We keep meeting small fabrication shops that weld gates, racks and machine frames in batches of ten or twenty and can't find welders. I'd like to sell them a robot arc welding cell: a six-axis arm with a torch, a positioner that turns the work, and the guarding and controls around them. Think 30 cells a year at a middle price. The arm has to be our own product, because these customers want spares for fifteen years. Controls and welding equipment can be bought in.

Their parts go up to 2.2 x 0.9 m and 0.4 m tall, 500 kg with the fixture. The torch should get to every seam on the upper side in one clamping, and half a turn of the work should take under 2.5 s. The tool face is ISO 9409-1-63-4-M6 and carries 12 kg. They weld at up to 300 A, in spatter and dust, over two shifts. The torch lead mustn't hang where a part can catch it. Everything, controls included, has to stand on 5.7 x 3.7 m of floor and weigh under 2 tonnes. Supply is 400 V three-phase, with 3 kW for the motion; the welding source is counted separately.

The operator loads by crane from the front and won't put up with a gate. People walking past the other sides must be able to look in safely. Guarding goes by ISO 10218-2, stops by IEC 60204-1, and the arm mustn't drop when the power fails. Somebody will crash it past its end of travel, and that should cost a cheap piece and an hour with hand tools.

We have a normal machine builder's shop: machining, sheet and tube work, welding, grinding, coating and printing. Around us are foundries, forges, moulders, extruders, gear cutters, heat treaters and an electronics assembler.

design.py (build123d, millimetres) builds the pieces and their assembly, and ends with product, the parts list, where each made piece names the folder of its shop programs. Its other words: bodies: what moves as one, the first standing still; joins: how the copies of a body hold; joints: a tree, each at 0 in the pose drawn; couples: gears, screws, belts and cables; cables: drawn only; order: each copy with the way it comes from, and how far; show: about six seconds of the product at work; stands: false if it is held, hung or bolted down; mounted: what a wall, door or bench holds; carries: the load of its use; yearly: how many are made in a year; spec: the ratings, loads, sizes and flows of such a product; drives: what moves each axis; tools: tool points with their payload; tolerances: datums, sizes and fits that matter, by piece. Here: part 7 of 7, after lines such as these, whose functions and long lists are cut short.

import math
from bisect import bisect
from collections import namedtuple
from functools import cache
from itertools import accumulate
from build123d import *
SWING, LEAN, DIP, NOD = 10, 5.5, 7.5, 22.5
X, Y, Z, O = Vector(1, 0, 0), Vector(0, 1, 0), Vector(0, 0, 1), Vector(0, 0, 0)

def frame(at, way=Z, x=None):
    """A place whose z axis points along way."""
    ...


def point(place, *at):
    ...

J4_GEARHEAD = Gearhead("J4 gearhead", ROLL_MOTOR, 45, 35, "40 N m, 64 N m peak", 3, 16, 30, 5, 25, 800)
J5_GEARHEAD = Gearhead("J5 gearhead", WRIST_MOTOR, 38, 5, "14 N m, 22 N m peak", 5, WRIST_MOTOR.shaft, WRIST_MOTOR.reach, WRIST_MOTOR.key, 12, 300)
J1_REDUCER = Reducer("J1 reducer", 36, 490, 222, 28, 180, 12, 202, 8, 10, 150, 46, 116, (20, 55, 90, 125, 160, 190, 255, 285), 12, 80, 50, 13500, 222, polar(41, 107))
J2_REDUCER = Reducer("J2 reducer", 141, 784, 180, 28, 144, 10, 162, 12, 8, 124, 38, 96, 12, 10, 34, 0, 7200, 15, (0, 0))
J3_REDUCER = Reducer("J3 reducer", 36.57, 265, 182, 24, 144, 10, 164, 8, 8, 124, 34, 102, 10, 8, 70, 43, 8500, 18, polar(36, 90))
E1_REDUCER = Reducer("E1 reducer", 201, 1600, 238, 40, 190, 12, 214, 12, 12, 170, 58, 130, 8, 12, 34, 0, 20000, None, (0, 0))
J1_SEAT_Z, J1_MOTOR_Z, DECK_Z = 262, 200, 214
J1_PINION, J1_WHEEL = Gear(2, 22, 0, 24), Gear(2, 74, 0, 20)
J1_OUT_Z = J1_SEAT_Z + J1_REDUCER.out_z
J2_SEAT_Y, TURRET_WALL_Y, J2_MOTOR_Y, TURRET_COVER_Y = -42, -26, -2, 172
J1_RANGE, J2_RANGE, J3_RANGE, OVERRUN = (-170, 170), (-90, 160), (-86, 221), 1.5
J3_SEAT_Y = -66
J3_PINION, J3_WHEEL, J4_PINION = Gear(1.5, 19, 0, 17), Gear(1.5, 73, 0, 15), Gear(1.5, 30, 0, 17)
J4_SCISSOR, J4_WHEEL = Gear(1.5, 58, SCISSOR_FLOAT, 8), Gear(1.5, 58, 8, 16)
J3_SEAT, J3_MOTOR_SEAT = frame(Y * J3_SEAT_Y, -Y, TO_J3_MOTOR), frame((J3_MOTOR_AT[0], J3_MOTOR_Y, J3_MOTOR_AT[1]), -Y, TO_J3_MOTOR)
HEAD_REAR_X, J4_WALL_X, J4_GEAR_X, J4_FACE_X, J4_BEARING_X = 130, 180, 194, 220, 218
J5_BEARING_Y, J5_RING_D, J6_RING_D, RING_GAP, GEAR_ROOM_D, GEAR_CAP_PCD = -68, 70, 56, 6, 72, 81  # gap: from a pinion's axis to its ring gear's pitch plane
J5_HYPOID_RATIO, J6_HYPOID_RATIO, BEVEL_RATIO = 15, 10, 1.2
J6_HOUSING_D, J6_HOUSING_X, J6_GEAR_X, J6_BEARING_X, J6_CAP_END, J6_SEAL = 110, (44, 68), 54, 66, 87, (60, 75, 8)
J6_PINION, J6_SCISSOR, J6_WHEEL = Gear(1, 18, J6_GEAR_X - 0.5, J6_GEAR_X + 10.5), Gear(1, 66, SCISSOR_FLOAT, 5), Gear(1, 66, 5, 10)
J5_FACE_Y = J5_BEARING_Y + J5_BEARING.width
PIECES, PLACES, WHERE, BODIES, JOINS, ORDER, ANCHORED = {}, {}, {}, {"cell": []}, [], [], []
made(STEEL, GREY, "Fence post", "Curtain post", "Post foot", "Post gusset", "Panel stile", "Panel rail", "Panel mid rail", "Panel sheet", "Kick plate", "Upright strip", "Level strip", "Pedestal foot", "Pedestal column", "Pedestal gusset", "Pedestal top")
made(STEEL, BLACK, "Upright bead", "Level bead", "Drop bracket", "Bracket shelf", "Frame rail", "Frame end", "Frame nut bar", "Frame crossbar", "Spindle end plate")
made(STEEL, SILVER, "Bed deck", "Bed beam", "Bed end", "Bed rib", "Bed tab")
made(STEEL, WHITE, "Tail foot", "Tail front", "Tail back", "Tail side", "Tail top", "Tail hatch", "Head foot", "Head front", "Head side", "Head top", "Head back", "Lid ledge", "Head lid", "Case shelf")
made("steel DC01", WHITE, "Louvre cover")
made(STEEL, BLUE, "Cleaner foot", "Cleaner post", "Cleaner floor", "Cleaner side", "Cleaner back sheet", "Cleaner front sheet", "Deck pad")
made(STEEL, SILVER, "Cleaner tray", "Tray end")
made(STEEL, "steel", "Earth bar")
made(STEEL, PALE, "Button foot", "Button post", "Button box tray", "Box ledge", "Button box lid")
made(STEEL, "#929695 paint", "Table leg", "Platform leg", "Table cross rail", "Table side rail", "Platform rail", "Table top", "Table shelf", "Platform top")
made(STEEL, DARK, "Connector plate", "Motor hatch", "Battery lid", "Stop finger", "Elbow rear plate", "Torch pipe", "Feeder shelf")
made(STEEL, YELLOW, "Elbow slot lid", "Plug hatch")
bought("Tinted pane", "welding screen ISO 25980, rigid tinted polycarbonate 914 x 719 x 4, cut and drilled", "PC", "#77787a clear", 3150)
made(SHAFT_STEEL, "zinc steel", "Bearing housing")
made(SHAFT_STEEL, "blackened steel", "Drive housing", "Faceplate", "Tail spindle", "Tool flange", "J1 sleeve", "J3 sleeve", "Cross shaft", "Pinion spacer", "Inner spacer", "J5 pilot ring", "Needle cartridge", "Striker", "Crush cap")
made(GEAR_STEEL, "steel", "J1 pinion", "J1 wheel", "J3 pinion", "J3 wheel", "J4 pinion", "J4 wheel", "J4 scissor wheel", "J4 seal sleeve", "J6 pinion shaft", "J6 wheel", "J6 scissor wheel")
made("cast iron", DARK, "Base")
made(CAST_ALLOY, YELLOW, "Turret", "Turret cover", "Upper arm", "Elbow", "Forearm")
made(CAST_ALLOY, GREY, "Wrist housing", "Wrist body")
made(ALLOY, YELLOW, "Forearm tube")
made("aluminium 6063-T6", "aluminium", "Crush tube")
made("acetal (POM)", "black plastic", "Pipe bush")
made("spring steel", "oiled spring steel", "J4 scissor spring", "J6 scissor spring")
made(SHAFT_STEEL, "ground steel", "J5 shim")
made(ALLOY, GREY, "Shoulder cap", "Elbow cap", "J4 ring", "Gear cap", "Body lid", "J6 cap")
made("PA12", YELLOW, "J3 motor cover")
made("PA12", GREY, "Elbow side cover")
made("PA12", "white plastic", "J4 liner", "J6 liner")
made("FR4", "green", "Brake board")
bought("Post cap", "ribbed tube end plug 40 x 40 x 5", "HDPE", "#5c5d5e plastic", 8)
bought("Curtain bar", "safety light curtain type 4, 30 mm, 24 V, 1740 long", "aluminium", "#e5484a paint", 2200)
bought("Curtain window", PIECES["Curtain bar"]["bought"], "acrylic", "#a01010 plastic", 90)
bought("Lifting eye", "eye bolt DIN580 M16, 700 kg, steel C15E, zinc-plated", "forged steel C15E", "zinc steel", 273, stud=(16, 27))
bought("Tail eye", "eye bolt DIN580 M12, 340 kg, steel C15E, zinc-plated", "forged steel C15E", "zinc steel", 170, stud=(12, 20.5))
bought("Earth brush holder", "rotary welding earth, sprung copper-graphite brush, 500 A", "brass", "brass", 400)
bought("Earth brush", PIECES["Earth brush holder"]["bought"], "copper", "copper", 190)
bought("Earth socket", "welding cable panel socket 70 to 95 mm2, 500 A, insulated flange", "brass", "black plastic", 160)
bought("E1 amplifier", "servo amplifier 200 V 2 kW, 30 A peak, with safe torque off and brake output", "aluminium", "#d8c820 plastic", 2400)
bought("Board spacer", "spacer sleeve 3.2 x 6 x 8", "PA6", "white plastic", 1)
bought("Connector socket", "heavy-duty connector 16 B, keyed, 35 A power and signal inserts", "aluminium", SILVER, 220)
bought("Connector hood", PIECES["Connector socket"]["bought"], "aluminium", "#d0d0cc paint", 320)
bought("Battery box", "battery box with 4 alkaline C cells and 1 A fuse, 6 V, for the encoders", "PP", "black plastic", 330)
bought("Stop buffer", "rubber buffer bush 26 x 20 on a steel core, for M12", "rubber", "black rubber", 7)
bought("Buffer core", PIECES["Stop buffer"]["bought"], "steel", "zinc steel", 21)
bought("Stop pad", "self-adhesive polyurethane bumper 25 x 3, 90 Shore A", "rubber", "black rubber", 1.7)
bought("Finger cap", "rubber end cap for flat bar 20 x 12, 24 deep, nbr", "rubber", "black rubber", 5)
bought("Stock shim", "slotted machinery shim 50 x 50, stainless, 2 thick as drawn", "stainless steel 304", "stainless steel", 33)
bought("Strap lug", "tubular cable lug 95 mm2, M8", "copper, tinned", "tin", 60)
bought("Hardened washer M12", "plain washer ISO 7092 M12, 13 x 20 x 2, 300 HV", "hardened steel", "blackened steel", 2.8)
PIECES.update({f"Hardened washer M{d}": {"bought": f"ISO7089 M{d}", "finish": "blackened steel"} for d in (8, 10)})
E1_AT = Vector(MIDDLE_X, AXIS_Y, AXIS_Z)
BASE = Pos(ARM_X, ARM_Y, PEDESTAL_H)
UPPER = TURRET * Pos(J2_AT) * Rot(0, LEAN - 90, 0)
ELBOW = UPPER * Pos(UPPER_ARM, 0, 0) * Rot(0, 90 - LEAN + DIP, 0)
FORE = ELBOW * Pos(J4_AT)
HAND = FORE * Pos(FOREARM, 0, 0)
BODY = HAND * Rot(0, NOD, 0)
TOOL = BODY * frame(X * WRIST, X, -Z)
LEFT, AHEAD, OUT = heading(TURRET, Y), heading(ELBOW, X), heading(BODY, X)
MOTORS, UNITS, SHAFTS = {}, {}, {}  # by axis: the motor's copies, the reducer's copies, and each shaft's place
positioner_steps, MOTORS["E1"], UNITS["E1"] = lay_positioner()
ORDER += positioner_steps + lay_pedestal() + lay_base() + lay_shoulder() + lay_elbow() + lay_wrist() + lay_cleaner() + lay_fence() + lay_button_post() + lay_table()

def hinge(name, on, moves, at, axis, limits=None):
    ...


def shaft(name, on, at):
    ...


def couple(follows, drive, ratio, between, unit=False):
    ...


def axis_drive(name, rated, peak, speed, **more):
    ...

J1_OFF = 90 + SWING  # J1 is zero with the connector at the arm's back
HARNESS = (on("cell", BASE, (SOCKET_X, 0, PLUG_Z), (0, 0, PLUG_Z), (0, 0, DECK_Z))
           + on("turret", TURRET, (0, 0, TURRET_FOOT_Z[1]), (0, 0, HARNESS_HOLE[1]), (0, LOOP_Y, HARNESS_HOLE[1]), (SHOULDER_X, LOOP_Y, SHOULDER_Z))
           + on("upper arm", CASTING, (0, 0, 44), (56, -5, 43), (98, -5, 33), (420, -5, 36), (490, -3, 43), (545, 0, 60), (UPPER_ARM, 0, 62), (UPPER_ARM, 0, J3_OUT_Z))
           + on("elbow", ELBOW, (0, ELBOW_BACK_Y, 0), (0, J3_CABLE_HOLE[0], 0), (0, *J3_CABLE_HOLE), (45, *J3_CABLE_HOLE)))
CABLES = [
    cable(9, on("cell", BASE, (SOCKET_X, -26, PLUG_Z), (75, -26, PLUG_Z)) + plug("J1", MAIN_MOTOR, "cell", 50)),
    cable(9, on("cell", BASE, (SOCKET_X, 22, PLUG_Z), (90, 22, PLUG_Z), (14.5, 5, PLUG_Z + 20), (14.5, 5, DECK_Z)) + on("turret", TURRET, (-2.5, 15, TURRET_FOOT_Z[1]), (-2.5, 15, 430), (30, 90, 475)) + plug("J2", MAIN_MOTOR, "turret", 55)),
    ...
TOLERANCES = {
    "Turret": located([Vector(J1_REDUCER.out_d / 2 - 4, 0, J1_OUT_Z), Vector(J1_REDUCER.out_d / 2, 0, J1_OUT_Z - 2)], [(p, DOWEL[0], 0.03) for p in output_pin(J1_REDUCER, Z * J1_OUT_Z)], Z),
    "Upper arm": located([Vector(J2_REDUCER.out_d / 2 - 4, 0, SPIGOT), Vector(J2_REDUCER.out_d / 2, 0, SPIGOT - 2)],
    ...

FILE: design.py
def pose(seconds, *angles, steady=False):
    return {"move": dict(zip(("J1", "J2", "J3", "J4", "J5", "J6", "E1"), angles)), "seconds": seconds, "steady": steady}


SHOW = [pose(0.8, -13.2, -28, -62, 0, 7, 0, 0), pose(0.3, -13.2, -16.8, -63.5, 0, 20.3, 0, 0),
        pose(0.7, -12.5, 4.5, -42.4, 0, 20.5, 0, 0, steady=True), pose(0.7, -12.1, 21.9, -20.1, 0, 15.6, 0, 0, steady=True),
        pose(0.8, -20, -12, 0, 30, -30, -140, 0), pose(1.1, -31, -17, -3, -20, -35, 140, 90), pose(0.5, -31.1, -19.2, -19.4, 2, -24.7, 9, 90),
        pose(0.7, -15.1, -26.3, -25.4, 0.5, -24.8, 2, 90, steady=True), pose(0.7, 1.7, -24.5, -23.9, -1, -24.7, -5, 90, steady=True), pose(0.4, 0, -20, -5, 0, -30, 0, 90)]
product = {
    "name": "Robotic arc welding cell with six-axis robot arm and positioner",
    "yearly": 30,
    "pieces": PIECES,
    "bodies": BODIES,
    "joins": JOINS,
    # The controller's safety-rated zones hold the arm back from the curtain and the cables' gap, and keep it off fence, floor and positioner. Just past their ranges J1 meets its stop finger, J2 a crush tube and J3 a buffer;
    # the drive trips there, and the stop is renewed after a crash. J3's range is the hinge's own; with J2 the forearm swings through more than 445 degrees against the level
    "joints": [
        hinge("J1", "cell", "turret", BASE.position + Z * J1_OUT_Z, Z, [a - J1_OFF for a in J1_RANGE]),
        hinge("J2", "turret", "upper arm", point(UPPER, 0, J2_SEAT_Y, 0), LEFT, [a - LEAN for a in J2_RANGE]),
        hinge("J3", "upper arm", "elbow", point(ELBOW, 0, J3_SEAT_Y, 0), -LEFT, J3_RANGE),
        hinge("J4", "elbow", "forearm", point(FORE, J4_BEARING_X, 0, 0), AHEAD, (-190, 190)),
        hinge("J5", "forearm", "wrist", point(HAND, 0, J5_FACE_Y, 0), -LEFT, (NOD - 140, NOD + 140)),
        hinge("J6", "wrist", "flange", point(BODY, J6_BEARING_X, 0, 0), OUT, (-270, 270)),
        hinge("E1", "cell", "frame", E1_AT, X, (-360, 360)),
        hinge("J1 input", "cell", "J1 input", BASE.position + Z * J1_SEAT_Z, Z), shaft("J1 rotor", "cell", SHAFTS["J1"]),
        shaft("J2 rotor", "turret", SHAFTS["J2"]),
        shaft("J3 input", "elbow", ELBOW * J3_SEAT), shaft("J3 rotor", "elbow", SHAFTS["J3"]),
        shaft("J4 input", "elbow", SHAFTS["J4"]), shaft("J4 rotor", "elbow", SHAFTS["J4"]),
        shaft("J5 input", "forearm", SHAFTS["J5"]), shaft("J5 rotor", "forearm", SHAFTS["J5"]),
        shaft("J6 input", "wrist", SHAFTS["J6 input"]), shaft("J6 cross shaft", "wrist", BODY * frame(Y * J5_BEARING_Y, Y)), shaft("J6 rotor", "forearm", SHAFTS["J6"]),
        shaft("E1 rotor", "cell", WHERE[MOTORS["E1"][1]]),
    ],
    "couples": [
        couple("J1 input", "J1", -J1_REDUCER.ratio, [UNITS["J1"][2], UNITS["J1"][1]], True),
        couple("J1 rotor", "J1 input", -J1_WHEEL.teeth / J1_PINION.teeth, ["J1 pinion-1", "J1 wheel-1"]),
        couple("J2 rotor", "J2", -J2_REDUCER.ratio, [UNITS["J2"][2], UNITS["J2"][1]], True),
        couple("J3 input", "J3", J3_REDUCER.ratio, [UNITS["J3"][2], UNITS["J3"][0]], True),
        couple("J3 rotor", "J3 input", -J3_WHEEL.teeth / J3_PINION.teeth, ["J3 pinion-1", "J3 wheel-1"]),
        couple("J4 input", "J4", -J4_WHEEL.teeth / J4_PINION.teeth, ["J4 pinion-1", "J4 wheel-1"]),
        couple("J4 rotor", "J4 input", J4_GEARHEAD.ratio, [UNITS["J4"][2], UNITS["J4"][1]], True),
        couple("J5 input", "J5", J5_HYPOID_RATIO, ["J5 hypoid pinion-1", "J5 ring gear-1"], True),
        couple("J5 rotor", "J5 input", J5_GEARHEAD.ratio, [UNITS["J5"][2], UNITS["J5"][1]], True),
        couple("J6 input", "J6", -J6_WHEEL.teeth / J6_PINION.teeth, ["J6 pinion shaft-1", "J6 wheel-1"]),
        couple("J6 cross shaft", "J6 input", BEVEL_RATIO, ["Bevel pinion-1", "Bevel wheel-1"], True),
        couple("J6 rotor", "J6 cross shaft", J6_HYPOID_RATIO, ["J6 hypoid pinion-1", "J6 ring gear-1"], True),
        couple("E1 rotor", "E1", -E1_REDUCER.ratio, [UNITS["E1"][2], UNITS["E1"][1]], True),
    ],
    # Each drive: the motor's torque times the ratio and about 0.8, or the reducer's rating where that is less; the amplifiers hold the peaks of J5, J6 and E1 to what teeth and screws bear
    "drives": [axis_drive("J1", 490, 1225, 230), axis_drive("J2", 780, 1950, 225), axis_drive("J3", 265, 660, 230), axis_drive("J4", 36, 100, 430),
               axis_drive("J5", 27, 60, 430), axis_drive("J6", 15, 25, 630, **{"with": "J5"}), axis_drive("E1", 1500, 3000, 100)],
    "tools": [{"on": "Tool flange-1", "at": list(TOOL.position), "payload_kg": 12}],
    "carries": [{"on": ["Frame rail-1", "Frame rail-2"], "newtons": 4900}],
    "tolerances": TOLERANCES,
    "cables": CABLES,
    "order": ORDER,
    "show": SHOW,
    "stands": False,
    "mounted": ANCHORED,
    "spec": {"grams": 1890000, "volts": 400, "watts": 3000},  # the mass is an estimate: the whole cell without a workpiece; the watts leave out the welding source
}
